Our workshop runs paper-craft and electronics classes and takes small shows to schools.
We want a table-top paper robot, a sailor who plays the flag game: a caller says "red up, white down" and he obeys.

1. Quantity: 40 a year, built by us in small batches. It is a cheap product, and cost matters a great deal.
2. Looks: the body is visibly folded paper. He has a red flag in his right hand and a white one in his left. Each raised flag shows the audience at least 6 cm² of colour.
3. Size: at most 200 mm tall and 170 mm wide over the flags. The figure itself weighs at most 65 g.
4. Flags: each moves on its own, so all four combinations are possible. Each goes from within 10° of upright to at least 30° below level in half a second.
5. He also turns to face either side of the room, at least 40° each way.
6. Duty: ten-minute games, up to ten a day, indoors on an ordinary table. He mustn't creep or fall over in play. He may be held down, if he lifts away afterwards without tools.
7. Power and control: our 5 V, 3 A USB-C chargers. One switch stops everything, and there is a button for each flag.
8. Children will catch hold of a flag. That must not hurt them or burn out a motor.
9. People will pick him up by the head. He must stay in one piece.
10. We must be able to change any motor with a screwdriver and side cutters, without tearing paper or breaking glue.
11. Our shop has filament and resin printers, a laser cutter, a bench drill, hand saws, a small lathe, a sewing machine and a soldering bench. Local firms do sheet metal, turning, moulding, die cutting, print and circuit boards.

## Design

**1. The loads are tiny; the blocked flag sets the strength**

A complete arm weighs about 3 g. Even with all of it at the flag's middle, 56 mm from the shoulder, it needs 0.003 × 9.81 × 0.056 = 0.0016 N m. A 9 g micro servo gives 0.05 N m steadily and 0.15 N m stalled, and turns at 500°/s unloaded. It is far stronger than needed, but it is cheap and brings its own gears, bearing and position control.

The worst case is therefore a child holding a flag. At the pole's tip, 67 mm out, stall gives 0.15 / 0.067 = 2.2 N. Whether fingers find that gentle is to be tested, and every joint must carry the 0.15 N m.

**2. He turns at the waist, not on a turntable**

The figure stacks up as legs 43.5, gap 1.5, hips 15, torso 59, neck 1, head 45 and cap 10 mm: 175 mm. A turntable with its servo standing under the feet adds 30.9 mm from servo base to horn face. That makes about 206 mm, over the limit, and the base still has to be held down. A waist servo fits inside the leg box, and the feet stay still.

**3. One servo at each shoulder, base to base**

One servo with a linkage to both arms would save a motor, but gives two flag states, not four. So each shoulder has its own servo, driving its arm directly. They lie base to base, with the planes under their ears 38 mm apart. This fits a torso 44 mm square and leaves 38 − 2 × 15.9 = 6.2 mm between the bases. A screwdriver passes down that gap to the waist horn's screw, whose head is 3.8 mm across.

The servos are centred in the body, so their outputs lie 5.3 mm behind its middle. The waist servo is placed the same way, and the shoulder line crosses the waist axis.

**4. Card for the skin, plywood for the screws that carry torque**

The shells are 0.3 mm card. Two 1.4 mm screws, 8 mm apart, fix each arm to its horn, and stall puts up to 0.15 / 0.008 = 19 N on each. In card alone the bearing pressure is 19 / (1.4 × 0.3) = 45 MPa, and the holes tear. In 3 mm birch plywood behind the card it is 4.5 MPa.

A printed inner frame would also hold the screws, but it needs a print run for every figure. Flat plywood and 1 mm greyboard come off the same laser as the card.

**5. A servo has to get past its own lead**

The lead leaves the end of the case below the ears, so the servo can't drop straight into a close seat. A notch for the lead at the seat itself would cut away the wood under an ear screw. So the servo goes in 5.5 mm to one side, where there is a notch, and slides across onto a 23.3 × 12.7 mm seat. All three mountings are alike. Openings 34 mm long in the shells pass the 32.3 mm ears.

Each servo is held by two 2 × 8 tapping screws in 1.4 mm pilots. Stall loads each with 0.15 / 0.0278 = 5.4 N. The ears' hole pitch leaves only 1.25 mm of plywood between screw and seat, so they are driven by hand, no more than snug.

**6. Nothing that sets an axis is placed by eye**

- The waist deck's tabs lie in two greyboard sides, which stop against the leg box's top.
- A cross-shaped plywood plate reaches all four walls of the hips. It is screwed to a round 20 mm horn, which supports the hips on all sides.
- Two plywood cheeks stand in that plate's notches and carry the shoulder servos. A greyboard brace spaces them and centres the torso.
- A sill folded in from each torso window rests in a cheek's seat and sets the torso's height.

**7. Arms that let a screwdriver through**

Each arm is a 14 mm square card sleeve with a plywood stiffener and three greyboard ribs. A pole right through the arm would block the hub screw. So the bamboo pole starts 5 mm beyond the axis, and a separate 8 mm tail shows at the arm's rear. The driver enters by a 5.4 mm hole in the outer side.

The flags are 0.2 mm card creased round the pole with bowed leaves, because a flat sheet that thin would quiver at every stop.

**8. The head is the lid's handle**

The waist screw must stay reachable, so the head can't be glued to the torso. It is glued to a lid that rests on the cheeks' posts. Four barbs on the lid's tongues catch under the side windows' top edges. Each bears on about 0.3 × 0.3 mm of card; at some 20 MPa, four hold about 7 N, against the figure's 0.5 N. Pressing both tongues in through the windows frees the lid.

**9. Controller on the table, feet taped down**

A 56 × 46 mm board doesn't fit a 44 mm body, and pressing buttons on a 50 g figure would push it about. So the board stands beside him with both buttons and a slide switch that is to cut all three servos; the USB-C socket isn't in the model yet. The buttons, one red and one white, stand in the order of his hands. Three stalled servos draw 3 × 0.7 = 2.1 A. Each is to have a resetting fuse that holds 0.25 A and trips by 0.5 A, so that a lasting stall opens it.

The leads leave through keyholes in the back: the plug passes the slot, then the lead is drawn into a slit and tied inside. The two shoulder leads cross the waist as loose loops, to let it turn.

Friction at the foot resists only 0.5 N × 0.3 × 25 mm = 0.004 N m of twist, far below what the waist servo can give. Two strips of 15 mm tape join the legs to the table. The front one resists twisting and tipping back, but alone it would be only a hinge when he tips forward, the way his arms swing. So the second holds the back of the legs, 13 mm off the middle to clear the lead.

At some 0.25 N/mm, two strips of clear tape would take 2 × 15 × 0.25 = 7.5 N to peel, more than the lid's 7 N. Both are therefore low-tack washi tape, which at some 0.1 N/mm takes 2 × 15 × 0.1 = 3 N. Against tipping forward the back strip still gives 15 × 0.1 × 44 mm = 0.066 N m. Both arms, stopped from 500°/s in 0.02 s, give 2 × 0.003 × 0.056² × 8.7 / 0.02 = 0.008 N m. A trial must still show that this tape keeps him still through a game and peels well below 7 N.

**Making**

- Card, greyboard and plywood: laser cut. There are 21 different blanks, and a cutting die for each wouldn't pay at 40 a year.
- Folds: scored by the laser on the inner face, then folded by hand to a 0.3 mm inside radius. Glue tabs are stepped 0.35 mm under the face they hold.
- Flags: creased, then curled over a rod.
- Plywood pilots: drilled.
- Poles and tails: sawn from 2.5 mm bamboo skewer.
- Controller: an FR4 board, etched and soldered.
- Bought: servos, horns, screws, ties, plugs, headers, buttons, switch, feet and tape. Two holes in each horn are opened to 1.5 mm.

**Assembly**

1. Fold and glue the shells; centre the servos electrically.
2. Fit the deck into its sides, push them up inside the leg box and glue. Fit the waist servo from above.
3. Screw the horn to the hips and plate; add cheeks and brace. Push the hips onto the spline and drive the hub screw.
4. Lower and glue the torso, then fit the shoulder servos from the sides.
5. Build each arm, push it on and drive its hub screw.
6. Snap in the lid with the head, plug in the leads and tape the foot, front and back.

For service, the head lifts off first, because the lid's tongues stop the shoulder servos from sliding up out of their seats. An arm then comes off by its hub screw, and its servo by two more. The waist servo comes out upward by its two screws, once its hub screw is out and the trunk is lifted off. A servo's cable tie is cut and replaced; the waist's lies under the deck and is reached from below, with the tape peeled off.

**Check against the brief**

1. 40 a year, cheap: suits the processes; not costed. Parts and hours must be priced before release.
2. Looks: folded card outside, red flag in his right hand, white in his left. Met. Flags: at least 22 × 36 mm = 7.9 cm² each, seen from the front, against 6 cm². Met.
3. Height 175 mm of 200, width about 150 mm of 170: met. Mass is estimated at 50 g (27 g of servos, 23 g of the rest): inside 65 g, to be weighed.
4. Flags: a servo each, so all four combinations. Travel: 6° from upright (limit 10°) to 36° below level (at least 30°). Met. Time: 120 / 500 = 0.24 s unloaded; half a second to be tested with starts and stops.
5. Turn: 45° each way, against 40°. Met for travel. The controller's program, still to be written, must turn him, as both buttons serve the flags.
6. Standing: relies on the tape, to be tested. Untaped he tips at an estimated 13°, and with the front strip alone he still could, forward; the back strip holds him with 0.066 N m against the arms' 0.008 N m. A child who stops a raised flag can still pull him off the table: 2.2 N at its tip, 167 mm up, gives 2.2 × 0.167 = 0.37 N m, over five times what a strip holds. Not met: a foot longer from front to back, or a lower limit on the shoulder servos' torque, has to be designed first. Gear life over this duty is also to be tested.
7. Power: 2.1 A of 3 A. Met by this sum. Control: the switch and both buttons have their places on the board, but the USB-C socket, chip, transistor, fuses and tracks are still to be laid out, and the model doesn't have them. Not met until then, and to be tested.
8. Caught flag: 2.2 N at the tip, 0.15 / 0.045 = 3.3 N at the flag's lower edge, and 0.15 / 0.041 = 3.7 N at a raised pole when the waist turns; comfort and fuse action to be tested.
9. Lifting by the head: an estimated 7 N against 0.5 N, with the tape peeled off first; to be tested. People won't always peel it: the lid then carries up to 3 + 0.5 = 3.5 N, half of what it should hold; to be tested taped down as well.
10. Motor change: screws and one tie, no glue broken. It depends on freeing the lid by pressing its tongues, which is to be tested.

Two more weak spots stay open: the thin plywood beside the ear screws, and a trunk carried only by the waist servo's plain bush, which may let it rock slightly. If sample decks split, the 1.4 mm pilots must grow; if the trunk rocks, a sliding ring must fill the 1.5 mm waist gap.

design.py (build123d, millimetres) builds the pieces and their assembly, and ends with product, the parts list, where each made piece names the folder of its shop programs. Its other words: bodies: what moves as one, the first standing still; joins: how the copies of a body hold; joints: a tree, each at 0 in the pose drawn; cables: drawn only; order: each copy with the way it comes from, and how far; show: about six seconds of the product at work; beside: lies by the product; yearly: how many are made in a year; spec: the ratings, loads, sizes and flows of such a product; drives: what moves each axis; tools: tool points with their payload. Part 1 of 2:

FILE: design.py
"""Flag waving paper robot: a sailor of folded card, with a servo in the waist and one in each shoulder."""

import math

from build123d import *


# Stock
CARD = 0.3  # shells, about 230 g/m2
PAPER = 0.2  # flags
GREYBOARD = 1.0  # flat spacers and ribs
PLY = 3.0  # birch plywood, for all that takes a screw
GLUE = 0.05  # glue line where a tab or wrap is pressed down
FIT = 0.15  # play on each side where one piece slides into another
SLOT_PLAY = 0.2  # a slot or notch is this much larger than the tab in it
LEAD_IN = 0.5  # chamfer on what goes first into a slot or sleeve
FOLD = 2 * CARD  # outside radius of a fold in card
LAP = CARD + GLUE  # a tab lies this far under the face that it holds
TAB = 5  # glue tabs
TAB_RELIEF = 0.4  # from a fold to the tab beside it

# Servo: 9 g micro size. Its origin is on the output's axis
SERVO_LENGTH, SERVO_WIDTH = 22.8, 12.2
SERVO_UP, SERVO_DOWN = 6.8, 15.9  # case above and below the ears' underside
SERVO_NOSE = 6.1  # output's axis to the lead's end of the case
SERVO_OFFSET = SERVO_LENGTH / 2 - SERVO_NOSE  # output's axis to the middle of the case
EARS_LENGTH, EARS_THICK, EARS_PITCH, EARS_HOLE = 32.3, 2.5, 27.8, 2
COLLAR_D, COLLAR_HEIGHT, GEAR_COVER_D = 11.6, 4, 5.6
COLLAR_TOP = SERVO_UP + COLLAR_HEIGHT
SPLINE_D, SPLINE_TEETH, SPLINE_HEIGHT = 4.8, 21, 3
SPLINE_GAP_DEPTH, SPLINE_GAP_WIDTH = 0.24, 0.3  # between two teeth
SPLINE_TOP = COLLAR_TOP + SPLINE_HEIGHT
JOURNAL = 3  # the output's length in its bush
SPLINE_PILOT, SPLINE_PILOT_DEPTH = 1.6, 4.5  # the output is moulded with a plain hole for its tapping screw
HUB_D, HUB_WEB, HUB_GAP = 7.2, 1.2, 0.5
HORN_TOP = SPLINE_TOP + HUB_WEB
HORN_REACH, HORN_THICK, HORN_ROOT, HORN_TIP = 18, 1.5, 5.4, 3.6
HORN_HOLE, HORN_HOLES = 1, range(7, 16, 2)  # diameter, and distances from the axis
DISC_D = 20  # the round horn, at the waist
LEAD_DROP = SERVO_DOWN - 4  # ears' underside to the lead
WIRE_D, WIRE_PITCH = 1.1, 1.2

# The servo goes in base first to one side of its seat, where its lead passes a notch, and is slid across onto the seat.
# Its mounting is the same at all three joints
WINDOW_LENGTH, WINDOW_WIDTH = SERVO_LENGTH + 0.5, SERVO_WIDTH + 0.5  # seat for a 9 g micro servo
ENTRY_SHIFT = 5.5
NOTCH_START, NOTCH_END = 3, 16.5  # across and along, from the seat's middle; the lead has room for a bend of three diameters
ENTRY_LENGTH = 34  # opening in a shell that passes the servo, ears and all
SCREW_D, SCREW_HOLE, SCREW_PILOT = 2, 2.2, 1.4  # the tapping screws that come with the servo
EAR_SCREW_LENGTH, HUB_SCREW_LENGTH = 8, 5
HUB_SCREW_ROOM = 4.6  # its head seats on the horn's hub, and clamps no card
HORN_SCREW_D, HORN_SCREW_LENGTH, HORN_SCREW_HOLE, HORN_SCREW_PILOT = 1.4, 6, 1.5, 1  # two pass through each horn and the card into plywood, and carry the torque
ARM_HORN_SCREWS = [(0, HORN_HOLES[0]), (0, HORN_HOLES[-1])]
WAIST_HORN_SCREWS = [(-HORN_HOLES[0], 0), (HORN_HOLES[0], 0)]
LEAD_SLOT, LEAD_SLIT = (10, 5), (5, 1.5)  # a slot that passes the plug, and a slit beside it that passes only the lead
TIE_WIDTH, TIE_THICK, TIE_HEAD, TIE_HEAD_HEIGHT = 2.5, 1, 4.5, 3.5  # a cable tie behind the slit takes a pull on the lead

# Body
BODY = 44  # legs and torso are square in plan
INSET = BODY - 2 * CARD - 2 * FIT  # what slides inside them
LEG_HEIGHT = 43.5
WAIST_GAP = 1.5
HIP_Z = LEG_HEIGHT + WAIST_GAP
HIP_HEIGHT = 15  # below the torso
HIP_TAB_WIDTH, HIP_TAB_X = 6, 21
TORSO_Z = HIP_Z + HIP_HEIGHT
TORSO_HEIGHT = 59
TORSO_TOP = TORSO_Z + TORSO_HEIGHT
TORSO_SEAM = 4
FLAP_REACH, FLAP_HEIGHT, FLAP_DROP, FLAP_SETBACK = 6.5, 22.5, 1.5, 0.5  # shoulder flaps
FLAP_CORNER = 1.5
FLAP_FOOT = 3.5
NECK, NECK_RIM, NECK_HEIGHT = 40, 4, GREYBOARD  # a frame over the cradle's posts, close to the lid's tongues
HEAD_SIZE = 45
HEAD_Z = TORSO_TOP + NECK_HEIGHT
EAR_HEIGHT, EAR_REACH, EAR_Y = 11, 10, 2
CAP_HEIGHT, CAP_BAND, CAP_BAND_HEIGHT, CAP_CROWN, CAP_CROWN_HEIGHT = 10, 25, 3, 27, 8
FOOT_TAB = 6  # behind cap and ears
TAPE_WIDTH, TAPE_UP, TAPE_OUT = 15, 26, 21
TAPE_BACK_X = -13  # the back strip lies beside the lead's keyhole
TAPE_THICK = 0.1

# Axes: the shoulder line crosses the waist axis
AXIS_Y = SERVO_OFFSET
SHOULDER_Z = 100
ARM_X = 34  # middle to an arm's inner side
WAIST_POSE = -4
ARM_POSE = 16  # forward of upright
WAIST_RANGE = 45  # each way
ARM_RANGE = (6, 126)  # from upright

# Inside the legs
DECK_Z = HIP_Z - HORN_TOP  # its top, where the waist servo's ears lie
DECK_WIDTH, DECK_DEPTH, DECK_CORNER, DECK_TAB = INSET - 2 * GREYBOARD, 41, 8, 16
DECK_SIDE = (INSET - 2 * LAP, LEG_HEIGHT - LAP)  # from front to back of the leg box, and from the table to its top
DECK_SIDE_RIM, DECK_SIDE_CORNER = 4, 2
DISC_ROOM = DISC_D + 4

# Inside the trunk
HORN_PLATE, HORN_PLATE_BAR, HORN_PLATE_NOSE = 42, 16, 5  # a cross that reaches all four walls of the hips
CRADLE_WIDTH = 2 * (ARM_X - HORN_TOP)  # over its two cheeks; a screwdriver passes down between the servos to the waist horn
CHEEK_X = CRADLE_WIDTH / 2 - PLY / 2
CHEEK_STEM, CHEEK_TENON, CHEEK_HAUNCH = 10, 6, 4
CHEEK_BELOW, CHEEK_ABOVE = 12, 6  # its head, from the shoulder line
POST_TOP = 3.5  # the lid lies on two posts of each cheek, which taper to lead the torso on
BRACE_HEIGHT, BRACE_WAIST, BRACE_DROP = 15, 10, 3  # its middle lies below the shoulder line
SILL_WIDTH = WINDOW_LENGTH - 1  # folded in from each side window; it lies in the cheek's seat and sets the torso's height
SILL_Z = SHOULDER_Z - WINDOW_WIDTH / 2  # its top
SIDE_WINDOW_TOP = SHOULDER_Z + ENTRY_SHIFT + SERVO_WIDTH / 2 + 0.4
LID_HEIGHT = 7
TONGUE_WIDTH, TONGUE_END = 30, SHOULDER_Z + SERVO_WIDTH / 2 + 0.5  # the lid's sides close the windows down to the servos
BARB, BARB_LENGTH, BARB_PLAY = 1.5, 4.5, 0.3  # two on each tongue catch under the window's top edge
BARB_HOOK = BARB * math.tan(math.radians(10))  # its tip stands higher than its root, so that a pull draws it further in

# Arms, measured along the arm from the shoulder line
ARM = 14
ARM_REAR, WRIST = 17.5, 25.5
ARM_TAB = 3
ARM_NOTCH_LENGTH, ARM_NOTCH_DEPTH = 6, 2
DRIVER_HOLE = 5.4
ARM_INSIDE = ARM - 2 * CARD - 2 * FIT
STIFFENER_WIDTH, STIFFENER_NECK, STIFFENER_REAR = ARM - 2 * FOLD, 8, 4  # it is narrow behind the shoulder
RIB_HEIGHT, RIB_CORNER = ARM - 2 * CARD - LAP - FIT, 1
RIB_Y = (FOLD - ARM_REAR, 5, WRIST - GREYBOARD)  # at the arm's end, which stops it, and two for the pole
HAND = ARM + 2 * LAP
HAND_START = 22
FINGER_ANGLE, FINGER_LENGTH = 38, 8.5  # front and back close in on the pole
GRIP_WIDTH, GRIP_DEPTH = 5.5, 5  # between the fingers
POLE_D, POLE_TIP = 2.5, 67
POLE_STUB = 4  # its tail stands out of the arm's end
POLE_START, TAIL_LENGTH = RIB_Y[1], 8  # the tail is a length of its own, so that a screwdriver passes between the two to the horn's screw
POLE_HOLE = POLE_D + 0.2
FLAG_HEIGHT = 22
FLAG_SPREAD, FLAG_ROOT = 14, 6  # each leaf's angle and straight length where it grips the pole
RED_LOOP, RED_BOW = 39, 28  # length that is double, radius of its belly
WHITE_LOOP, WHITE_BOW = 20, 14
WHITE_CURL, WHITE_CURL_RADIUS, WHITE_FLY = 24, 35, 4

# Controller, on the table at the far end of the leads
PCB_LENGTH, PCB_WIDTH, PCB_THICK, PCB_CORNER = 56, 46, 1.6, 3
PCB_FOOT_D, PCB_FOOT_HEIGHT, PCB_FOOT_INSET = 8, 3, 5
PCB_AT = (-178, 60, PCB_FOOT_HEIGHT)
PITCH, PIN, PIN_HOLE = 2.54, 0.64, 1.0  # 0.1 inch pin header
PIN_BACK, PIN_OUT, PIN_TAIL = 1.5, 6, 3
BUTTON, BUTTON_BODY, BUTTON_TOP = 12, 3.5, 10  # square body, its height, and the height over the cap
BUTTON_STEM_D, BUTTON_CAP_D, BUTTON_CAP_HEIGHT = 4, 11.5, 5
BUTTON_PINS, BUTTON_HOLE = (12.5, 5), 1.2
BUTTON_AT = {"red": (-12, -10), "white": (6, -10)}  # in the order of his hands
SWITCH, SWITCH_KNOB, SWITCH_THROW = (11.6, 4, 5), (3, 2, 4), 2
SWITCH_AT = (-3, 15)
HEADER_X = PCB_LENGTH / 2 - 5
HEADER_Y = {"waist": -4 * PITCH, "right": 0, "left": 4 * PITCH}
PLUG_LENGTH, PLUG_WIDTH, PLUG_THICK, PLUG_CAVITY = 14, 7.8, 2.5, 4  # JR servo plug; supply is its middle wire, so turned over it does no harm
CONTACT_GRIP = 0.04  # its contacts are this much tighter than a pin


# Folding. A panel's place has its outer face on XY, and the card's thickness along +Z.


def edge(place, turn, distance):
    """The edge of a panel that lies `distance` from its middle; turn 0 is its +Y edge."""
    return place * Rot(0, 0, turn) * Pos(0, distance)


def panel(root, width, length, thick=CARD, taper=0):
    """A flat panel that starts at `root`; `taper` cuts back a glue tab's ends. Gives its middle."""
    with BuildSketch(Plane(root)) as outline:
        Polygon((-width / 2, 0), (width / 2, 0), (width / 2 - taper, length), (taper - width / 2, length), align=None)
    extrude(outline.sketch, amount=thick)
    return root * Pos(0, length / 2)


def crease(root, width, angle=90, thick=CARD, radius=None):
    """A fold toward the inside, of one thickness' radius unless another is given. Gives the edge where it ends."""
    outside = (radius or thick) + thick
    centre = root * Pos(0, 0, outside)
    with BuildSketch(Plane(root * Rot(90, 0, 0))) as section:
        Rectangle(width, thick, align=(Align.CENTER, Align.MIN))
    revolve(section.sketch, Axis(centre.position, Plane(root).x_dir), angle)
    return centre * Rot(angle, 0, 0) * Pos(0, 0, -outside)


def flange(root, width, length, thick=CARD, taper=0):
    """A square fold and the panel after it. Gives the panel's middle."""
    return panel(crease(root, width, thick=thick), width, length, thick, taper)


def glue_tab(root, width, length=TAB):
    return flange(root, width, length, taper=length)


def floor(width, depth, thick=CARD):
    """The first panel of a piece, about the origin."""
    return panel(Pos(0, -depth / 2), width, depth, thick)


def side_wall(base, turn, size, length):
    """A wall of a square box, with a glue tab at each end for the walls beside it."""
    width = size - 2 * FOLD - 2 * LAP
    wall = flange(edge(base, turn, size / 2 - FOLD), width, length)
    for end in (90, -90):
        glue_tab(edge(wall * Pos(0, TAB_RELIEF / 2), end, width / 2), length - TAB_RELIEF)
    return wall


def tray(size, height):
    """An open square box. Gives the middle of its +Y wall."""
    flat = size - 2 * FOLD
    base = floor(flat, flat)
    for turn in (90, -90):
        side_wall(base, turn, size, height - FOLD)
    flange(edge(base, 180, flat / 2), flat, height - FOLD)
    return flange(edge(base, 0, flat / 2), flat, height - FOLD)


def servo_cutout():
    """Seat, way in and pilot holes for a 9 g servo. Its lead is toward +X, and it comes in on the +Y side."""
    with BuildSketch() as cutout:
        with Locations((0, ENTRY_SHIFT / 2)):
            Rectangle(WINDOW_LENGTH, WINDOW_WIDTH + ENTRY_SHIFT)
        with Locations((0, NOTCH_START)):
            Rectangle(NOTCH_END, WINDOW_WIDTH / 2 + ENTRY_SHIFT - NOTCH_START, align=(Align.MIN, Align.MIN))
        with GridLocations(EARS_PITCH, 0, 2, 1):
            Circle(SCREW_PILOT / 2)
    return cutout.sketch


def horn_holes(screws, d):
    """Room for the head of the hub's screw, and a hole for each of the horn's two screws."""
    with BuildSketch() as holes:
        Circle(HUB_SCREW_ROOM / 2)
        with Locations(*screws):
            Circle(d / 2)
    return holes.sketch


def tenoned(length, width):
    """A bar along X whose two ends are tabs with a lead-in."""
    with BuildSketch() as bar:
        Rectangle(length, width)
        chamfer(bar.vertices(), LEAD_IN)
    return bar.sketch


def lead_keyhole():
    """The plug goes through the slot; then the flat lead is drawn along +X into the slit at the origin."""
    with BuildSketch() as keyhole:
        with Locations((-(LEAD_SLIT[0] + LEAD_SLOT[0]) / 2, 0)):
            SlotOverall(*LEAD_SLOT)
        with Locations((-LEAD_SLIT[0] / 2, 0)):
            SlotOverall(2 * LEAD_SLIT[0], LEAD_SLIT[1])
    return keyhole.sketch


# Legs


def make_leg_box():
    """Open underneath, where the deck goes in; the waist servo goes in through its top. The origin is the middle of that, Z is down."""
    with BuildPart() as box:
        tray(BODY, LEG_HEIGHT)
        with BuildSketch():
            with Locations((ENTRY_SHIFT / 2, 0)):
                RectangleRounded(WINDOW_WIDTH + ENTRY_SHIFT + 1, ENTRY_LENGTH, 1)
            with Locations((0, AXIS_Y)):
                Circle(DISC_ROOM / 2)
        extrude(amount=CARD, mode=Mode.SUBTRACT)
        with BuildSketch(Plane.XZ.offset(-BODY / 2)):  # for the waist servo's lead
            with Locations((0, LEG_HEIGHT - DECK_Z + LEAD_DROP)):
                add(lead_keyhole())
        extrude(amount=CARD, mode=Mode.SUBTRACT)
    return box.part


def make_deck():
    """The waist servo is screwed onto it from above. X runs to the back; its two tabs lie in the deck's sides."""
    with BuildPart() as deck:
        with BuildSketch() as outline:
            Rectangle(DECK_DEPTH, DECK_WIDTH)
            chamfer(outline.vertices(), DECK_CORNER)
            add(tenoned(INSET, DECK_TAB), rotation=90)
            add(servo_cutout(), mode=Mode.SUBTRACT)
        extrude(amount=PLY)
    return deck.part


def make_deck_side():
    """Pushed dry up to the leg box's top, then glued round its window. The origin is the middle of its foot, Y is up."""
    width, height = DECK_SIDE
    with BuildPart() as side:
        with BuildSketch() as outline:
            Rectangle(width, height, align=(Align.CENTER, Align.MIN))
            chamfer(outline.vertices().group_by(Axis.Y)[-1], DECK_SIDE_CORNER)
            with Locations((0, DECK_Z - PLY)):
                Rectangle(DECK_TAB + SLOT_PLAY, PLY + SLOT_PLAY, align=(Align.CENTER, Align.MIN), mode=Mode.SUBTRACT)
            with Locations((0, (DECK_Z - PLY) / 2)):
                RectangleRounded(width - 2 * DECK_SIDE_RIM, DECK_Z - PLY - 2 * DECK_SIDE_RIM, DECK_SIDE_CORNER, mode=Mode.SUBTRACT)
        extrude(amount=GREYBOARD)
    return side.part


def make_tape():
    with BuildPart() as tape:
        strip = floor(TAPE_WIDTH, TAPE_OUT, TAPE_THICK)
        flange(edge(strip, 0, TAPE_OUT / 2), TAPE_WIDTH, TAPE_UP, TAPE_THICK)
    return tape.part


# Trunk


def make_hip_block():
    """A tray that lies on the waist horn and turns with it; the torso is glued over its rim."""
    with BuildPart() as hips:
        tray(INSET, HIP_HEIGHT + TAB)
        with BuildSketch():
            with Locations((0, AXIS_Y)):
                add(horn_holes(WAIST_HORN_SCREWS, HORN_SCREW_HOLE))
        extrude(amount=CARD, mode=Mode.SUBTRACT)
    return hips.part


def make_horn_plate():
    """Lies on the hips' floor, and takes the waist horn's two screws. A cheek of the cradle stands in the notch at each end."""
    with BuildPart() as plate:
        with BuildSketch():
            add(tenoned(HORN_PLATE, HORN_PLATE_NOSE), rotation=90)
            with Locations((0, AXIS_Y)):
                add(tenoned(HORN_PLATE, HORN_PLATE_BAR))
                add(horn_holes(WAIST_HORN_SCREWS, HORN_SCREW_PILOT), mode=Mode.SUBTRACT)
                with PolarLocations(CHEEK_X - PLY / 2, 2):
                    Rectangle(2 * PLY, CHEEK_TENON + SLOT_PLAY, align=(Align.MIN, Align.CENTER), mode=Mode.SUBTRACT)
        extrude(amount=PLY)
    return plate.part


def make_hip_tab():
    with BuildPart() as tab:
        with BuildSketch():
            RectangleRounded(HIP_TAB_WIDTH, HIP_HEIGHT - 0.2, 0.8)
        extrude(amount=CARD)
    return tab.part


def make_torso():
    """A sleeve with its seam at a back corner. The origin is the middle of the chest's lower edge, Y is up."""
    flat = BODY - 2 * FOLD
    shoulder, sill, lintel = SHOULDER_Z - TORSO_Z, SILL_Z - FOLD - TORSO_Z, SIDE_WINDOW_TOP - TORSO_Z
    seam = TORSO_HEIGHT - TAB - 1  # above the hips' rim
    with BuildPart() as torso:
        chest = panel(Pos(), flat, TORSO_HEIGHT)
        sides = {turn: flange(edge(chest, turn, flat / 2), TORSO_HEIGHT, flat) for turn in (90, -90)}
        back = flange(edge(sides[-90], 0, flat / 2), TORSO_HEIGHT, flat - LAP)
        glue_tab(edge(back * Pos((seam - TORSO_HEIGHT) / 2, 0), 0, (flat - LAP) / 2), seam, TORSO_SEAM)
        with BuildSketch(Plane.YZ):  # a shoulder servo goes in through each side
            with Locations(((sill + lintel) / 2, BODY / 2)):
                RectangleRounded(lintel - sill, ENTRY_LENGTH, 1)
        extrude(amount=BODY, both=True, mode=Mode.SUBTRACT)
        for turn, side in sides.items():
            flange(edge(side, -turn, sill - TORSO_HEIGHT / 2), SILL_WIDTH, flat / 2 - CHEEK_X + PLY / 2)
        with BuildSketch(Plane.XY.offset(BODY)):  # for the shoulder servos' leads
            with Locations(Location((0, shoulder), -90)):
                with GridLocations(0, CRADLE_WIDTH - 2 * LEAD_DROP, 1, 2):
                    add(lead_keyhole())
        extrude(amount=-CARD, mode=Mode.SUBTRACT)
    return torso.part


def make_shoulder_flap():
    with BuildPart() as flap:
        panel(Pos(), FLAP_HEIGHT, FLAP_FOOT, taper=FLAP_FOOT)
        flange(Rot(0, 0, 180), FLAP_HEIGHT, FLAP_REACH - FOLD)
        fillet(flap.edges().filter_by(Axis.Y).group_by(Axis.Z)[-1], FLAP_CORNER)
    return flap.part


def make_cradle():
    """A cheek that stands on the horn plate, holds a shoulder servo and carries the lid. The origin is the middle of the servo's seat, X runs to the back, Y is up."""
    foot, top = HIP_Z + CARD + PLY - SHOULDER_Z, TORSO_TOP - CARD - SHOULDER_Z
    with BuildPart() as cheek:
        with BuildSketch() as outline:
            half = [(INSET / 2, -CHEEK_BELOW), (INSET / 2, CHEEK_ABOVE), (NOTCH_END + POST_TOP, top), (NOTCH_END, top), (NOTCH_END, CHEEK_ABOVE)]
            Polygon(*half, *((-x, y) for x, y in reversed(half)), align=None)
            with Locations((AXIS_Y, foot)):
                Rectangle(CHEEK_STEM, -CHEEK_BELOW - foot, align=(Align.CENTER, Align.MIN))
                add(tenoned(2 * (PLY - SLOT_PLAY), CHEEK_TENON), rotation=90)
            chamfer([v for v in outline.vertices() if math.isclose(v.Y, -CHEEK_BELOW) and math.isclose(abs(v.X - AXIS_Y), CHEEK_STEM / 2)], CHEEK_HAUNCH)
            add(servo_cutout(), mode=Mode.SUBTRACT)
            with Locations((0, -WINDOW_WIDTH / 2)):  # for the torso's sill
                Rectangle(WINDOW_LENGTH, CARD, align=(Align.CENTER, Align.MAX), mode=Mode.SUBTRACT)
            with Locations((-INSET / 2, -BRACE_DROP)):
                Rectangle(2 * GREYBOARD, BRACE_WAIST + SLOT_PLAY, mode=Mode.SUBTRACT)
        extrude(amount=PLY)
        corners = cheek.edges().filter_by(Axis.Z).filter_by(GeomType.LINE)
        chamfer([e for e in corners if math.isclose(abs(e.center().X), WINDOW_LENGTH / 2) and e.center().Y > 0], LEAD_IN)
    return cheek.part


def make_cradle_brace():
    """Housed in the front edges of the two cheeks: it holds them apart and square, and centres the torso on them."""
    with BuildPart() as brace:
        with BuildSketch():
            add(tenoned(INSET, BRACE_HEIGHT))
            with GridLocations(2 * CHEEK_X, BRACE_HEIGHT, 2, 2):
                Rectangle(PLY + SLOT_PLAY, BRACE_HEIGHT - BRACE_WAIST, mode=Mode.SUBTRACT)
        extrude(amount=GREYBOARD)
    return brace.part


def make_torso_lid():
    """Snaps into the torso without glue. With its two tongues pressed in through the side windows, it lifts out with the head."""
    depth, width, length = INSET - 2 * FOLD, INSET - 2 * FOLD - 2 * CARD, TORSO_TOP - FOLD - TONGUE_END
    barb_top = TORSO_TOP - FOLD - SIDE_WINDOW_TOP + BARB_PLAY + BARB_HOOK  # down the tongue
    with BuildPart() as lid:
        top = floor(width, depth)
        for turn in (0, 180):
            flange(edge(top, turn, depth / 2), width, LID_HEIGHT - FOLD, taper=1)
        for turn in (90, -90):
            tongue = flange(edge(top, turn, width / 2), TONGUE_WIDTH, length)
            outside = tongue * Pos(0, barb_top + (BARB_LENGTH - length) / 2, CARD) * Rot(0, 180, 0)
            for end in (1, -1):  # folded outward, so that a pull bears on their edges; their slope leads them in
                with BuildSketch(Plane(crease(edge(outside, 90 * end, TONGUE_WIDTH / 2), BARB_LENGTH))):
                    with BuildLine():
                        Polyline((end * BARB_LENGTH / 2, 0), (-end * BARB_LENGTH / 2, 0), (-end * (BARB_LENGTH / 2 + BARB_HOOK), BARB), close=True)
                    make_face()
                extrude(amount=CARD)
    return lid.part


# Head


def make_neck():
    with BuildPart() as neck:
        with BuildSketch():
            RectangleRounded(NECK, NECK, 3)
            RectangleRounded(NECK - 2 * NECK_RIM, NECK - 2 * NECK_RIM, 1, mode=Mode.SUBTRACT)
        extrude(amount=NECK_HEIGHT)
    return neck.part


def make_head():
    """A closed box from one blank. The origin is the middle of the face, Y is up."""
    flat, deep = HEAD_SIZE - 2 * FOLD, BODY - 2 * FOLD
    with BuildPart() as head:
        face = floor(flat, flat)
        crown = flange(edge(face, 0, flat / 2), flat, deep)
        flange(edge(crown, 0, deep / 2), flat, flat)  # back
        chin = flange(edge(face, 180, flat / 2), flat, deep - LAP)
        cheeks = [side_wall(face, turn, HEAD_SIZE, deep - LAP) for turn in (90, -90)]
        for wall in (chin, *cheeks):
            glue_tab(edge(wall, 0, (deep - LAP) / 2), flat - 2)
    return head.part


def make_ear():
    straight = EAR_REACH - FOLD - EAR_HEIGHT / 2
    with BuildPart() as ear:
        panel(Pos(), EAR_HEIGHT, FOOT_TAB, taper=2)
        with BuildSketch(Plane(crease(Rot(0, 0, 180), EAR_HEIGHT))):
            with BuildLine():
                root = Polyline((-EAR_HEIGHT / 2, straight), (-EAR_HEIGHT / 2, 0), (EAR_HEIGHT / 2, 0), (EAR_HEIGHT / 2, straight))
                ThreePointArc(root @ 1, (0, EAR_REACH - FOLD), root @ 0)
            make_face()
        extrude(amount=CARD)
    return ear.part


def make_cap():
    band, crown = CAP_BAND_HEIGHT - FOLD, CAP_CROWN_HEIGHT - FOLD
    with BuildPart() as cap:
        panel(Pos(), CAP_BAND, FOOT_TAB, taper=FOOT_TAB)
        with BuildSketch(Plane(crease(Rot(0, 0, 180), CAP_BAND))):
            with BuildLine():
                rim = Polyline((-CAP_BAND / 2, band), (-CAP_BAND / 2, 0), (CAP_BAND / 2, 0), (CAP_BAND / 2, band))
                top = ThreePointArc((CAP_CROWN / 2, crown), (0, CAP_HEIGHT - FOLD), (-CAP_CROWN / 2, crown))
                TangentArc(top @ 0, rim @ 1, tangent=-(top % 0))
                TangentArc(top @ 1, rim @ 0, tangent=top % 1)
            make_face()
        extrude(amount=CARD)
    return cap.part


# Arms. Z is the shoulder line, pointing outward from the arm's inner side; Y runs to the hand.


def make_arm():
    """A square sleeve, the same on both sides. The hub's screw is reached through its outer side."""
    flat, length = ARM - 2 * FOLD, ARM_REAR - FOLD + WRIST
    with BuildPart() as arm:
        inner = panel(Pos(0, FOLD - ARM_REAR), flat, length)
        wall = flange(edge(inner, 90, flat / 2), length, flat)
        flange(edge(wall, 0, flat / 2), length, flat)  # outer side
        wall = flange(edge(inner, -90, flat / 2), length, flat - LAP)
        glue_tab(edge(wall, 0, (flat - LAP) / 2), length, ARM_TAB)
        end = flange(edge(inner, 180, length / 2), flat, flat - LAP)
        flange(edge(end, 0, (flat - LAP) / 2), flat - 2, ARM_TAB, taper=ARM_TAB)  # tucks under the outer side
        extrude(horn_holes(ARM_HORN_SCREWS, HORN_SCREW_HOLE), amount=CARD, mode=Mode.SUBTRACT)
        with BuildSketch(Plane.XY.offset(ARM)):
            Circle(DRIVER_HOLE / 2)
        extrude(amount=-CARD, mode=Mode.SUBTRACT)
        with BuildSketch(Plane.XZ.offset(ARM_REAR)):
            with Locations((0, ARM / 2)):
                Circle(POLE_HOLE / 2)
        extrude(amount=-CARD, mode=Mode.SUBTRACT)
        for side, far in ((-1, 0), (1, LAP)):  # a notch in each of the four long edges, at the shoulder
            with BuildSketch(Plane.YZ.offset(side * ARM / 2)):
                for face, way in ((0, 1), (ARM - far, -1)):
                    level = face + way * FOLD
                    with BuildLine():
                        mouth = Polyline((-ARM_NOTCH_LENGTH / 2, level), (-ARM_NOTCH_LENGTH / 2, face), (ARM_NOTCH_LENGTH / 2, face), (ARM_NOTCH_LENGTH / 2, level))
                        ThreePointArc(mouth @ 1, (0, level + way * ARM_NOTCH_DEPTH), mouth @ 0)
                    make_face()
            extrude(amount=FOLD, dir=(-side, 0, 0), mode=Mode.SUBTRACT)
    return arm.part


def make_arm_stiffener():
    """Backs the arm's inner side, and takes the horn's two screws. A rib straddles it at its tail and at each pair of notches."""
    with BuildPart() as stiffener:
        with BuildSketch():
            with Locations((0, WRIST)):
                Rectangle(STIFFENER_WIDTH, WRIST + STIFFENER_REAR, align=(Align.CENTER, Align.MAX))
                Rectangle(STIFFENER_NECK, WRIST - RIB_Y[0], align=(Align.CENTER, Align.MAX))
            add(horn_holes(ARM_HORN_SCREWS, HORN_SCREW_PILOT), mode=Mode.SUBTRACT)
            with Locations(*[(0, y + GREYBOARD / 2) for y in RIB_Y[1:]]):
                with GridLocations(STIFFENER_WIDTH, 0, 2, 1):
                    Rectangle(STIFFENER_WIDTH - STIFFENER_NECK, GREYBOARD + SLOT_PLAY, mode=Mode.SUBTRACT)
        extrude(amount=PLY)
    return stiffener.part


def make_arm_rib():
    """Squares the arm and holds the pole. The origin is the middle of its foot."""
    with BuildPart() as rib:
        with BuildSketch() as outline:
            Rectangle(ARM_INSIDE, RIB_HEIGHT, align=(Align.CENTER, Align.MIN))
            chamfer(outline.vertices().group_by(Axis.Y)[-1], RIB_CORNER)
            chamfer(outline.vertices().group_by(Axis.Y)[0], LEAD_IN)
            Rectangle(STIFFENER_NECK + SLOT_PLAY, 2 * PLY, mode=Mode.SUBTRACT)
            with Locations((0, ARM / 2 - CARD)):
                Circle(POLE_HOLE / 2, mode=Mode.SUBTRACT)
        extrude(amount=GREYBOARD)
    return rib.part


def make_hand():
    """Wraps round the wrist. Its sides end round; front and back slope in to the pole as forked fingers."""
    flat, cuff = HAND - 2 * FOLD, WRIST - HAND_START
    with BuildPart() as hand:
        inner = panel(Pos(0, HAND_START), flat, cuff)
        faces = {turn: flange(edge(inner, turn, flat / 2), cuff, flat) for turn in (90, -90)}
        outer = flange(edge(faces[90], 0, flat / 2), cuff, flat)
        for root in (edge(inner, 0, cuff / 2), edge(outer, -90, cuff / 2)):
            with BuildSketch(Plane(root)):
                with BuildLine():
                    wrist = Line((-flat / 2, 0), (flat / 2, 0))
                    ThreePointArc(wrist @ 1, (0, flat / 2), wrist @ 0)
                make_face()
            extrude(amount=CARD)
        for turn, face in faces.items():
            fingers = panel(crease(edge(face, -turn, cuff / 2), flat, FINGER_ANGLE), flat, FINGER_LENGTH)
            with BuildSketch(Plane(edge(fingers, 0, FINGER_LENGTH / 2))):
                SlotOverall(2 * GRIP_DEPTH, GRIP_WIDTH, rotation=90)
            extrude(amount=CARD, mode=Mode.SUBTRACT)
    return hand.part


def make_pole():
    with BuildPart() as pole:
        Cylinder(POLE_D / 2, POLE_TIP - POLE_START, align=(Align.CENTER, Align.CENTER, Align.MIN))
    return pole.part


def make_pole_tail():
    with BuildPart() as tail:
        Cylinder(POLE_D / 2, TAIL_LENGTH, align=(Align.CENTER, Align.CENTER, Align.MIN))
    return tail.part


def flag_loop(length, bow):
    """Two leaves that are creased round the pole (the X axis), belly out, and meet again `length` further along Y. Gives the front leaf's end."""
    spread = math.radians(FLAG_SPREAD)
    behind = (POLE_D / 2 + 0.02 - PAPER) / math.sin(spread)  # the crease, behind the pole's axis
    reach_y = length - FLAG_ROOT * math.cos(spread) - (bow - PAPER) * math.sin(spread)  # from the belly's centre to the leaf's end
    reach_z = FLAG_ROOT * math.sin(spread) - (bow - PAPER) * math.cos(spread) - GLUE / 2
    reach = math.hypot(reach_y, reach_z)
    belly = FLAG_SPREAD + math.degrees(math.atan2(reach_z, reach_y) + math.asin(bow / reach))
    straight = math.sqrt(reach**2 - bow**2)
    front = Pos(0, -behind) * Rot(-FLAG_SPREAD, 0, 0) * Pos(0, 0, -2 * PAPER)
    back = crease(front * Rot(0, 0, 180), FLAG_HEIGHT, 180 - 2 * FLAG_SPREAD, PAPER)
    for root in (back, front):
        leaf = panel(root, FLAG_HEIGHT, FLAG_ROOT, PAPER)
        leaf = panel(crease(edge(leaf, 0, FLAG_ROOT / 2), FLAG_HEIGHT, belly, PAPER, bow), FLAG_HEIGHT, straight, PAPER)
    return edge(leaf, 0, straight / 2)


def make_red_flag():
    with BuildPart() as flag:
        flag_loop(RED_LOOP, RED_BOW)
    return flag.part


def make_white_flag():
    with BuildPart() as flag:
        curl = crease(flag_loop(WHITE_LOOP, WHITE_BOW), FLAG_HEIGHT, WHITE_CURL, PAPER, WHITE_CURL_RADIUS)
        panel(curl, FLAG_HEIGHT, WHITE_FLY, PAPER)
    return flag.part


# Bought: servos and what holds them


def make_servo_case():
    with BuildPart() as case:
        with BuildSketch(Plane.XY.offset(-SERVO_DOWN)):
            with Locations((-SERVO_OFFSET, 0)):
                RectangleRounded(SERVO_LENGTH, SERVO_WIDTH, 0.6)
        extrude(amount=SERVO_DOWN + SERVO_UP)
        for level in (3.6, -10.2):  # seams between lid, middle and floor
            with BuildSketch(Plane.XY.offset(level)):
                with Locations((-SERVO_OFFSET, 0)):
                    Rectangle(SERVO_LENGTH + 1, SERVO_WIDTH + 1)
                    Rectangle(SERVO_LENGTH - 0.5, SERVO_WIDTH - 0.5, mode=Mode.SUBTRACT)
            extrude(amount=0.25, mode=Mode.SUBTRACT)
        with BuildSketch():
            with Locations((-SERVO_OFFSET, 0)):
                RectangleRounded(EARS_LENGTH, SERVO_WIDTH, 1)
                with GridLocations(EARS_PITCH, 0, 2, 1):
                    Circle(EARS_HOLE / 2, mode=Mode.SUBTRACT)
        extrude(amount=EARS_THICK)
        with BuildSketch(Plane.XY.offset(SERVO_UP)):
            Circle(COLLAR_D / 2)
            with Locations((-COLLAR_D / 2 - 0.15 * GEAR_COVER_D, 0)):
                Circle(GEAR_COVER_D / 2)
        extrude(amount=COLLAR_HEIGHT)
        with Locations((0, 0, COLLAR_TOP)):
            Hole(SPLINE_D / 2 + 0.2, JOURNAL)
        with Locations((SERVO_NOSE, 0, -LEAD_DROP)):  # where the lead comes out
            Box(3, 3 * WIRE_D + 0.6, WIRE_D + 0.6, mode=Mode.SUBTRACT)
    return case.part


def make_servo_output():
    with BuildPart() as output:
        with Locations((0, 0, SPLINE_TOP)):
            Cylinder(SPLINE_D / 2, SPLINE_HEIGHT + JOURNAL, align=(Align.CENTER, Align.CENTER, Align.MAX))
            with PolarLocations(SPLINE_D / 2, SPLINE_TEETH):
                Box(2 * SPLINE_GAP_DEPTH, SPLINE_GAP_WIDTH, SPLINE_HEIGHT - 0.4, align=(Align.CENTER, Align.CENTER, Align.MAX), mode=Mode.SUBTRACT)
            Hole(SPLINE_PILOT / 2, SPLINE_PILOT_DEPTH)
    return output.part


def horn_hub():
    """Its socket fits the 21-tooth, 4.8 mm spline of a micro servo."""
    with BuildSketch(Plane.XY.offset(HORN_TOP)) as hub:
        Circle(HUB_D / 2)
    extrude(hub.sketch, amount=COLLAR_TOP + HUB_GAP - HORN_TOP)
    with BuildSketch(Plane.XY.offset(SPLINE_TOP)) as socket:
        Circle(SPLINE_D / 2 + 0.02)
        with PolarLocations(SPLINE_D / 2, SPLINE_TEETH):
            Rectangle(2 * SPLINE_GAP_DEPTH - 0.04, SPLINE_GAP_WIDTH - 0.04, mode=Mode.SUBTRACT)
    extrude(socket.sketch, amount=-SPLINE_HEIGHT, mode=Mode.SUBTRACT)
    with BuildSketch(Plane.XY.offset(HORN_TOP)) as bore:
        Circle(SCREW_HOLE / 2)
    extrude(bore.sketch, amount=-HUB_WEB, mode=Mode.SUBTRACT)


def make_servo_horn():
    """Its arm points along +Y. Its first and last holes are drilled out to pass the screws."""
    tip = HORN_REACH - HORN_TIP / 2
    with BuildPart() as horn:
        with BuildSketch(Plane.XY.offset(HORN_TOP)):
            Polygon((-HORN_ROOT / 2, 0), (HORN_ROOT / 2, 0), (HORN_TIP / 2, tip), (-HORN_TIP / 2, tip), align=None)
            with Locations((0, tip)):
                Circle(HORN_TIP / 2)
            with Locations(*[(0, y) for y in HORN_HOLES]):
                Circle(HORN_HOLE / 2, mode=Mode.SUBTRACT)
            with Locations(*ARM_HORN_SCREWS):
                Circle(HORN_SCREW_HOLE / 2, mode=Mode.SUBTRACT)
        extrude(amount=-HORN_THICK)
        horn_hub()
    return horn.part


def make_waist_horn():
    """A disc that bears the hips on all sides. Two of its four holes are drilled out to pass the screws."""
    with BuildPart() as horn:
        with BuildSketch(Plane.XY.offset(HORN_TOP)):
            Circle(DISC_D / 2)
            with PolarLocations(HORN_HOLES[0], 4):
                Circle(HORN_HOLE / 2, mode=Mode.SUBTRACT)
            with Locations(*WAIST_HORN_SCREWS):
                Circle(HORN_SCREW_HOLE / 2, mode=Mode.SUBTRACT)
        extrude(amount=-HORN_THICK)
        horn_hub()
    return horn.part


def tapping_screw(d, length):
    """Pan head with a cross recess."""
    head, height, point_length = 1.9 * d, 0.83 * d, 0.8 * d
    with BuildPart() as screw:
        Cylinder(head / 2, height, align=(Align.CENTER, Align.CENTER, Align.MIN))
        fillet(screw.edges().sort_by(Axis.Z)[-1], height / 2)
        Cylinder(d / 2, length - point_length, align=(Align.CENTER, Align.CENTER, Align.MAX))
        with Locations((0, 0, -length)):
            Cone(d / 10, d / 2, point_length, align=(Align.CENTER, Align.CENTER, Align.MIN))
        with Locations((0, 0, height)):
            Box(d, d / 4, d, mode=Mode.SUBTRACT)
            Box(d / 4, d, d, mode=Mode.SUBTRACT)
    return screw.part


def make_screw():
    return tapping_screw(SCREW_D, EAR_SCREW_LENGTH)


def make_hub_screw():
    return tapping_screw(SCREW_D, HUB_SCREW_LENGTH)


def make_horn_screw():
    return tapping_screw(HORN_SCREW_D, HORN_SCREW_LENGTH)


def make_cable_tie():
    """Drawn tight round a flat lead that runs along Z, with its tail cut off."""
    lead = (3 * WIRE_PITCH, WIRE_PITCH)
    with BuildPart() as tie:
        with BuildSketch():
            SlotOverall(lead[0] + 2 * TIE_THICK, lead[1] + 2 * TIE_THICK)
            SlotOverall(*lead, mode=Mode.SUBTRACT)
        extrude(amount=TIE_WIDTH / 2, both=True)
        with Locations((0, lead[1] / 2 + TIE_THICK / 2)):
            Box(TIE_HEAD, TIE_HEAD_HEIGHT, TIE_HEAD, align=(Align.CENTER, Align.MIN, Align.CENTER))
    return tie.part


# Controller


def make_controller_board():
    with BuildPart() as board:
        with BuildSketch():
            RectangleRounded(PCB_LENGTH, PCB_WIDTH, PCB_CORNER)
            with Locations(*[(HEADER_X, y) for y in HEADER_Y.values()]):
                with GridLocations(0, PITCH, 1, 3):
                    Circle(PIN_HOLE / 2, mode=Mode.SUBTRACT)
            with Locations(*BUTTON_AT.values()):
                with GridLocations(*BUTTON_PINS, 2, 2):
                    Circle(BUTTON_HOLE / 2, mode=Mode.SUBTRACT)
            with Locations(SWITCH_AT):
                with GridLocations(PITCH, 0, 3, 1):
                    Circle(PIN_HOLE / 2, mode=Mode.SUBTRACT)
        extrude(amount=PCB_THICK)
    return board.part


def make_board_foot():
    with BuildPart() as foot:
        Cone(PCB_FOOT_D / 2 - 0.65, PCB_FOOT_D / 2, PCB_FOOT_HEIGHT, align=(Align.CENTER, Align.CENTER, Align.MAX))
    return foot.part


def push_button():
    """The origin is on the board's top. The gap under its cap leaves room for its travel."""
    with BuildPart() as button:
        Box(BUTTON, BUTTON, BUTTON_BODY, align=(Align.CENTER, Align.CENTER, Align.MIN))
        Cylinder(BUTTON_STEM_D / 2, BUTTON_TOP, align=(Align.CENTER, Align.CENTER, Align.MIN))
        with Locations((0, 0, BUTTON_TOP)):
            Cylinder(BUTTON_CAP_D / 2, BUTTON_CAP_HEIGHT, align=(Align.CENTER, Align.CENTER, Align.MAX))
        with GridLocations(*BUTTON_PINS, 2, 2):
            with Locations((0, 0, 1)):
                Box(PIN, PIN, PIN_TAIL + 1, align=(Align.CENTER, Align.CENTER, Align.MAX))
    return button.part


def make_red_button():
    return push_button()


def make_white_button():
    return push_button()


def make_slide_switch():
    """The origin is on the board's top; its knob slides along X."""
    with BuildPart() as switch:
        Box(*SWITCH, align=(Align.CENTER, Align.CENTER, Align.MIN))
        with Locations((SWITCH_THROW / 2, 0, SWITCH[2])):
            Box(*SWITCH_KNOB, align=(Align.CENTER, Align.CENTER, Align.MIN))
        with GridLocations(PITCH, 0, 3, 1):
            Box(PIN, PIN, PIN_TAIL, align=(Align.CENTER, Align.CENTER, Align.MAX))
    return switch.part


def make_header_pins():
    """Three angled pins. The origin is on the board's top, and they point along +X."""
    with BuildPart() as pins:
        with GridLocations(0, PITCH, 1, 3):
            with Locations((-PIN / 2, 0, PITCH / 2 + PIN / 2)):
                Box(PIN, PIN, PIN_TAIL + PITCH / 2 + PIN / 2, align=(Align.MIN, Align.CENTER, Align.MAX))
                Box(PIN / 2 + PIN_BACK + PITCH + PIN_OUT, PIN, PIN, align=(Align.MIN, Align.CENTER, Align.MAX))
    return pins.part


def make_header_bar():
    with BuildPart() as bar:
        with Locations((PIN_BACK + PITCH / 2, 0, PITCH / 2)):
            Box(PITCH, 3 * PITCH, PITCH)
            with GridLocations(0, PITCH, 1, 3):
                Box(PITCH, PIN, PIN, mode=Mode.SUBTRACT)
    return bar.part


def make_servo_plug():
    """The origin is the middle of its mouth; the wires leave along +X."""
    with BuildPart() as plug:
        Box(PLUG_LENGTH, PLUG_WIDTH, PLUG_THICK, align=(Align.MIN, Align.CENTER, Align.CENTER))
        chamfer(plug.edges().filter_by(Axis.X).group_by(Axis.Z)[0], 0.5)  # the JR key
        with GridLocations(0, PITCH, 1, 3):
            Box(PIN_OUT + 0.5, PIN - CONTACT_GRIP, PIN - CONTACT_GRIP, align=(Align.MIN, Align.CENTER, Align.CENTER), mode=Mode.SUBTRACT)
            with Locations((PLUG_LENGTH, 0, 0)):
                Box(PLUG_CAVITY, 1.7, 1.7, align=(Align.MAX, Align.CENTER, Align.CENTER), mode=Mode.SUBTRACT)
            with Locations((PLUG_LENGTH / 2, 0, PLUG_THICK / 2)):  # latch windows
                Box(3, 1.4, 0.8, mode=Mode.SUBTRACT)
    return plug.part

# Places
RIGHT, LEFT = -1, 1  # the robot's own
TRUNK = Pos(0, AXIS_Y) * Rot(0, 0, WAIST_POSE) * Pos(0, -AXIS_Y)
FACING = Rot(90, 180, 0)  # a piece whose first panel is the front
FLIPPED = Rot(0, 180, 0)  # a piece whose first panel is the top
SIDEWAYS = Plane.YZ.location  # a flat piece that stands from front to back
TAPE_AT = [Pos(x, 0) * Rot(0, 0, turn) * Pos(0, -BODY / 2 - 2 * TAPE_THICK - TAPE_OUT / 2) for x, turn in ((0, 0), (TAPE_BACK_X, 180))]  # front and back
WAIST_SERVO = Pos(0, AXIS_Y, DECK_Z) * Rot(0, 0, 90)
SHOULDER_SERVO = {s: TRUNK * Plane((s * CRADLE_WIDTH / 2, AXIS_Y, SHOULDER_Z), (0, 1, 0), (s, 0, 0)).location for s in (RIGHT, LEFT)}
ARM_AT = {s: TRUNK * Pos(s * ARM_X, AXIS_Y, SHOULDER_Z) * Rot(90 + ARM_POSE, 0, 0) * Rot(0, 90 * s, 0) for s in (RIGHT, LEFT)}
# By joint: waist, right shoulder, left shoulder. A horn's place is on its outer face.
SERVO_AT = [WAIST_SERVO, SHOULDER_SERVO[RIGHT], SHOULDER_SERVO[LEFT]]
HORN_AT = [TRUNK * Pos(0, AXIS_Y, HIP_Z), ARM_AT[RIGHT], ARM_AT[LEFT]]
EAR_SCREW_AT = [at * Pos(end * EARS_PITCH / 2 - SERVO_OFFSET, 0, EARS_THICK) for at in SERVO_AT for end in (1, -1)]
HORN_SCREW_AT = [at * Pos(x, y, -HORN_THICK) * FLIPPED for at, screws in zip(HORN_AT, (WAIST_HORN_SCREWS, ARM_HORN_SCREWS, ARM_HORN_SCREWS)) for x, y in screws]
TIE_AT = [at * Pos(BODY / 2 - CARD - AXIS_Y - TIE_HEAD / 2, 0, -LEAD_DROP) * Rot(0, 90, 0) * Rot(0, 0, -90) for at in SERVO_AT]
FLAG_AT = Plane((0, POLE_TIP - FLAG_HEIGHT / 2, ARM / 2), (0, 1, 0), (1, 0, 0)).location
HEADER_AT = {name: Pos(PCB_AT) * Pos(HEADER_X, y, PCB_THICK) for name, y in HEADER_Y.items()}
PLUG_AT = {name: at * Pos(PIN_BACK + PITCH, 0, PITCH / 2) for name, at in HEADER_AT.items()}
PCB_FEET = GridLocations(PCB_LENGTH - 2 * PCB_FOOT_INSET, PCB_WIDTH - 2 * PCB_FOOT_INSET, 2, 2).local_locations

if __name__ == "__main__":
    case, output, horn, tie = make_servo_case(), make_servo_output(), make_servo_horn(), make_cable_tie()
    screw, hub_screw, horn_screw = make_screw(), make_hub_screw(), make_horn_screw()
    deck_side, tape, cheek = make_deck_side(), make_tape(), make_cradle()
    arm, stiffener, rib, hand, pole, tail = make_arm(), make_arm_stiffener(), make_arm_rib(), make_hand(), make_pole(), make_pole_tail()
    hip_tab, flap, ear = make_hip_tab(), make_shoulder_flap(), make_ear()
    foot, pins, bar, plug = make_board_foot(), make_header_pins(), make_header_bar(), make_servo_plug()
    sides = (RIGHT, LEFT)
    assembly = Compound(children=[
        Pos(0, 0, LEG_HEIGHT) * FLIPPED * make_leg_box(),  # Leg box-1
        Pos(0, 0, DECK_Z - PLY) * Rot(0, 0, 90) * make_deck(),  # Deck-1
        *[Pos(s * (INSET - GREYBOARD) / 2 - GREYBOARD / 2, 0) * SIDEWAYS * deck_side for s in sides],  # Deck side
        *[at * tape for at in TAPE_AT],  # Tape
        *[at * case for at in SERVO_AT],  # Servo case
        *[at * Pos(0, 0, -HORN_TOP) * output for at in HORN_AT],  # Servo output
        HORN_AT[0] * Pos(0, 0, -HORN_TOP) * make_waist_horn(),  # Waist horn-1
        *[ARM_AT[s] * Pos(0, 0, -HORN_TOP) * horn for s in sides],  # Servo horn
        *[at * screw for at in EAR_SCREW_AT],  # Screw
        *[at * hub_screw for at in HORN_AT],  # Hub screw
        *[at * horn_screw for at in HORN_SCREW_AT],  # Horn screw
        *[at * tie for at in TIE_AT],  # Cable tie
        TRUNK * Pos(0, 0, HIP_Z) * make_hip_block(),  # Hip block-1
        TRUNK * Pos(0, 0, HIP_Z + CARD) * make_horn_plate(),  # Horn plate-1
        *[TRUNK * Pos(s * HIP_TAB_X, -INSET / 2, HIP_Z + HIP_HEIGHT / 2) * Rot(90, 0, 0) * hip_tab for s in sides],  # Hip tab
        TRUNK * Pos(0, -BODY / 2, TORSO_Z) * FACING * make_torso(),  # Torso-1
        *[TRUNK * Pos(s * BODY / 2, FLAP_SETBACK + FOLD - BODY / 2, TORSO_TOP - FLAP_DROP - FLAP_HEIGHT / 2) * Rot(0, 90 * s, 0) * flap for s in sides],  # Shoulder flap
        *[TRUNK * Pos(s * CHEEK_X - PLY / 2, 0, SHOULDER_Z) * SIDEWAYS * cheek for s in sides],  # Cradle
        TRUNK * Pos(0, -INSET / 2, SHOULDER_Z - BRACE_DROP) * FACING * make_cradle_brace(),  # Cradle brace-1
        TRUNK * Pos(0, 0, TORSO_TOP) * FLIPPED * make_torso_lid(),  # Torso lid-1
        TRUNK * Pos(0, 0, TORSO_TOP) * make_neck(),  # Neck-1
        TRUNK * Pos(0, -BODY / 2, HEAD_Z + HEAD_SIZE / 2) * FACING * make_head(),  # Head-1
        *[TRUNK * Pos(s * HEAD_SIZE / 2, EAR_Y, HEAD_Z + HEAD_SIZE / 2) * Rot(0, 90 * s, 0) * ear for s in sides],  # Ear
        TRUNK * Pos(0, 0, HEAD_Z + HEAD_SIZE) * make_cap(),  # Cap-1
        *[ARM_AT[s] * arm for s in sides],  # Arm
        *[ARM_AT[s] * Pos(0, 0, CARD) * stiffener for s in sides],  # Arm stiffener
        *[ARM_AT[s] * Pos(0, y, CARD) * FACING * rib for s in sides for y in RIB_Y],  # Arm rib
        *[ARM_AT[s] * Pos(0, 0, -LAP) * hand for s in sides],  # Hand
        *[ARM_AT[s] * Pos(0, POLE_START, ARM / 2) * Rot(-90, 0, 0) * pole for s in sides],  # Pole
        *[ARM_AT[s] * Pos(0, -ARM_REAR - POLE_STUB, ARM / 2) * Rot(-90, 0, 0) * tail for s in sides],  # Pole tail
        ARM_AT[RIGHT] * FLAG_AT * make_red_flag(),  # Red flag-1
        ARM_AT[LEFT] * FLAG_AT * make_white_flag(),  # White flag-1
        Pos(PCB_AT) * make_controller_board(),  # Controller board-1
        *[Pos(PCB_AT) * at * foot for at in PCB_FEET],  # Board foot
        *[at * pins for at in HEADER_AT.values()],  # Header pins
        *[at * bar for at in HEADER_AT.values()],  # Header bar
        *[at * plug for at in PLUG_AT.values()],  # Servo plug
        Pos(PCB_AT) * Pos(*BUTTON_AT["red"], PCB_THICK) * make_red_button(),  # Red button-1
        Pos(PCB_AT) * Pos(*BUTTON_AT["white"], PCB_THICK) * make_white_button(),  # White button-1
        Pos(PCB_AT) * Pos(*SWITCH_AT, PCB_THICK) * make_slide_switch(),  # Slide switch-1
    ])


def point(place, x=0, y=0, z=0):
    return [round(v, 3) for v in (place * Pos(x, y, z)).position]


def way(place, x=0, y=0, z=0):
    return [round(v, 5) for v in (place * Pos(x, y, z)).position - place.position]


def servo_lead(body, servo, plug, route):
    """The three wires of a flat lead, from a servo to its plug. route: (body, point, the way across the lead)."""
    start, out = Vector(point(servo, SERVO_NOSE - 1.5, 0, -LEAD_DROP)), Vector(way(servo, x=1))
    end, into = Vector(point(plug, PLUG_LENGTH - PLUG_CAVITY)), Vector(way(plug, x=-1))
    across = Vector(way(servo, y=1))
    across *= WIRE_PITCH * math.copysign(1, across.dot(Vector(route[0][2])))
    line = [start + out * 15, *(Vector(at) for _, at, _ in route), end - into * 8]
    stations = [(body, start, out, across), (body, line[0], out, across)]
    for k, (on, at, side) in enumerate(route):
        heading = ((line[k + 2] - line[k + 1]).normalized() + (line[k + 1] - line[k]).normalized()).normalized()
        side = (Vector(side) - heading * heading.dot(Vector(side))).normalized()
        stations.append((on, Vector(at), heading, side * WIRE_PITCH))
    stations += [("legs", at, into, Vector(0, PITCH, 0)) for at in (line[-1], end)]
    colours = {-1: "#4a2416 plastic", 0: "#b3261e plastic", 1: "#e08a1e plastic"}  # ground, supply, pulse
    return [{"d": WIRE_D, "finish": finish, "through": [[on, [round(v, 2) for v in at + side * k], [round(v, 3) for v in heading]] for on, at, heading, side in stations]} for k, finish in colours.items()]


def made(folder, finish, material="card"):
    return {"folder": folder, "material": material, "finish": finish}


def of_joint(piece, joint):
    """The two copies of a screw at a joint."""
    return [f"{piece}-{2 * joint - k}" for k in (1, 0)]


def output_copies(joint):
    return [f"Servo output-{joint}", f"Hub screw-{joint}", *of_joint("Horn screw", joint)]


def mount_copies(joint):
    return [f"Servo case-{joint}", f"Cable tie-{joint}", *of_joint("Screw", joint)]


def ribs(n):
    return [f"Arm rib-{len(RIB_Y) * (n - 1) + k + 1}" for k in range(len(RIB_Y))]


def arm_copies(n, flag):
    return [*output_copies(n + 1), *ribs(n), flag, *(f"{piece}-{n}" for piece in ("Servo horn", "Arm", "Arm stiffener", "Hand", "Pole", "Pole tail"))]


def arm_joins(n, flag):
    pairs = [(f"Arm stiffener-{n}", f"Arm-{n}"), (f"Hand-{n}", f"Arm-{n}"), (flag, f"Pole-{n}")]
    pairs += [(rib, f"Arm stiffener-{n}") for rib in ribs(n)] + list(zip((f"Pole tail-{n}", f"Pole-{n}", f"Pole-{n}"), ribs(n)))
    return [[a, b, "glue"] for a, b in pairs]


def servo_steps(joint, across):
    """In base first beside the seat, then across onto it."""
    at = SERVO_AT[joint - 1]
    return [{"put": [f"Servo case-{joint}", f"Servo output-{joint}"], "path": [[ENTRY_SHIFT * v for v in across], way(at, z=50)]},
            {"put": of_joint("Screw", joint), "from": way(at, z=1), "travel": 30},
            {"put": [f"Cable tie-{joint}"], "in_place": "tied"}]


def horn_steps(joint, horn):
    return [{"put": copies, "from": way(HORN_AT[joint - 1], z=-1), "travel": 10} for copies in ([horn], of_joint("Horn screw", joint))]


def arm_steps(n, side, flag):
    outward, along = way(ARM_AT[side], z=1), way(ARM_AT[side], y=1)
    return [
        {"group": f"arm {n}", "steps": [
            {"put": [f"Arm-{n}"]},
            {"group": f"arm core {n}", "steps": [
                {"put": [f"Arm stiffener-{n}"]},
                {"put": ribs(n), "from": outward, "travel": 10},
                {"put": [f"Pole-{n}"], "from": along, "travel": 25}]},
            {"put": [f"@arm core {n}"], "from": along, "travel": 45},
            *horn_steps(n + 1, f"Servo horn-{n}"),
            {"put": [f"Pole tail-{n}"], "from": way(ARM_AT[side], y=-1), "travel": 10},
            {"put": [f"Hand-{n}"], "from": along, "travel": 50},
            {"put": [flag], "from": along, "travel": 30}]},
        {"put": [f"@arm {n}"], "from": outward, "travel": 20},
        {"put": [f"Hub screw-{n + 1}"], "from": outward, "travel": 25},
    ]


UP, DOWN = [0, 0, 1], [0, 0, -1]
WHITE, BLUE, LIGHT_BLUE, RED, GREY = "#e4e5ec card", "#2a62b8 card", "#6a9fe0 card", "#cc2630 card", "#a59c8c card"
SERVO = "SG90 micro servo, 9 g, acetal gears and output, 0.15 N m"
HEADER = "pin header 1x3, 2.54 mm pitch, angled"
LOWERED = 102
SERVO_DRIVE = {"rated": 0.05, "peak": 0.15, "speed": 500}  # a third of stall, stall, and without load, at 4.8 V

product = {
    "name": "Flag waving paper robot",
    "yearly": 40,
    "pieces": {
        "Leg box": made("leg_box", BLUE),
        "Deck": made("deck", "plywood", "plywood"),
        "Deck side": made("deck_side", GREY),
        "Hip block": made("hip_block", LIGHT_BLUE),
        "Horn plate": made("horn_plate", "plywood", "plywood"),
        "Hip tab": made("hip_tab", RED),
        "Torso": made("torso", WHITE),
        "Shoulder flap": made("shoulder_flap", WHITE),
        "Cradle": made("cradle", "plywood", "plywood"),
        "Cradle brace": made("cradle_brace", GREY),
        "Torso lid": made("torso_lid", WHITE),
        "Neck": made("neck", GREY),
        "Head": made("head", WHITE),
        "Ear": made("ear", WHITE),
        "Cap": made("cap", "#a9c6ea card"),
        "Arm": made("arm", WHITE),
        "Arm stiffener": made("arm_stiffener", "plywood", "plywood"),
        "Arm rib": made("arm_rib", GREY),
        "Hand": made("hand", LIGHT_BLUE),
        "Pole": made("pole", "bamboo", "bamboo"),
        "Pole tail": made("pole_tail", "bamboo", "bamboo"),
        "Red flag": made("red_flag", RED) | {"inside": WHITE},
        "White flag": made("white_flag", WHITE),
        "Controller board": made("controller_board", "green plastic", "FR4"),
        "Servo case": {"bought": SERVO, "material": "pa6, glass-filled", "finish": "black plastic", "grams": 8.85},  # with motor and gears; the servo weighs 9 g in all
        "Servo output": {"bought": SERVO, "material": "acetal (POM)", "finish": "white plastic", "grams": 0.15},
        "Servo horn": {"bought": "nylon horn, single, for a 21-tooth spline", "material": "PA6", "finish": "black plastic", "grams": 0.2},
        "Waist horn": {"bought": f"nylon horn, round {DISC_D}, for a 21-tooth spline", "material": "PA6", "finish": "black plastic", "grams": 0.6},
        "Screw": {"bought": f"TAPPING {SCREW_D}x{EAR_SCREW_LENGTH}"},
        "Hub screw": {"bought": f"TAPPING {SCREW_D}x{HUB_SCREW_LENGTH}"},
        "Horn screw": {"bought": f"TAPPING {HORN_SCREW_D}x{HORN_SCREW_LENGTH}"},
        "Cable tie": {"bought": "nylon cable tie, 2.5 wide, trimmed", "material": "PA6", "finish": "white plastic", "grams": 0.1},
        "Tape": {"bought": "low-tack washi tape 15 mm", "material": "card", "finish": BLUE, "grams": 0.1},
        "Board foot": {"bought": f"FOOT {PCB_FOOT_D}x{PCB_FOOT_HEIGHT}"},
        "Red button": {"bought": "push button 12x12, 4 pins, round red cap", "material": "PA6", "finish": "#cc2630 plastic", "grams": 0.9},
        "White button": {"bought": "push button 12x12, 4 pins, round white cap", "material": "PA6", "finish": "white plastic", "grams": 0.9},
        "Slide switch": {"bought": "slide switch, upright, 3 pins, 2.54 mm pitch", "material": "PA6", "finish": "black plastic", "grams": 0.5},
        "Header pins": {"bought": HEADER, "material": "brass, gold flash", "finish": "gold", "grams": 0.16},
        "Header bar": {"bought": HEADER, "material": "pa6 or pbt, glass-filled", "finish": "black plastic", "grams": 0.06},
        "Servo plug": {"bought": "JR plug, 3 crimped contacts, 2.54 mm pitch, 3 A", "material": "PA6", "finish": "black plastic", "grams": 0.4},
    },
    "bodies": {
        "legs": ["Leg box-1"],
        "trunk": [*output_copies(1), "Waist horn-1", "Hip block-1", "Horn plate-1", "Hip tab-1", "Hip tab-2", "Torso-1", "Shoulder flap-1", "Shoulder flap-2",
                  "Cradle-1", "Cradle-2", "Cradle brace-1", *mount_copies(2), *mount_copies(3), "Torso lid-1", "Neck-1", "Head-1", "Ear-1", "Ear-2", "Cap-1"],
        "right arm": arm_copies(1, "Red flag-1"),
        "left arm": arm_copies(2, "White flag-1"),
    },
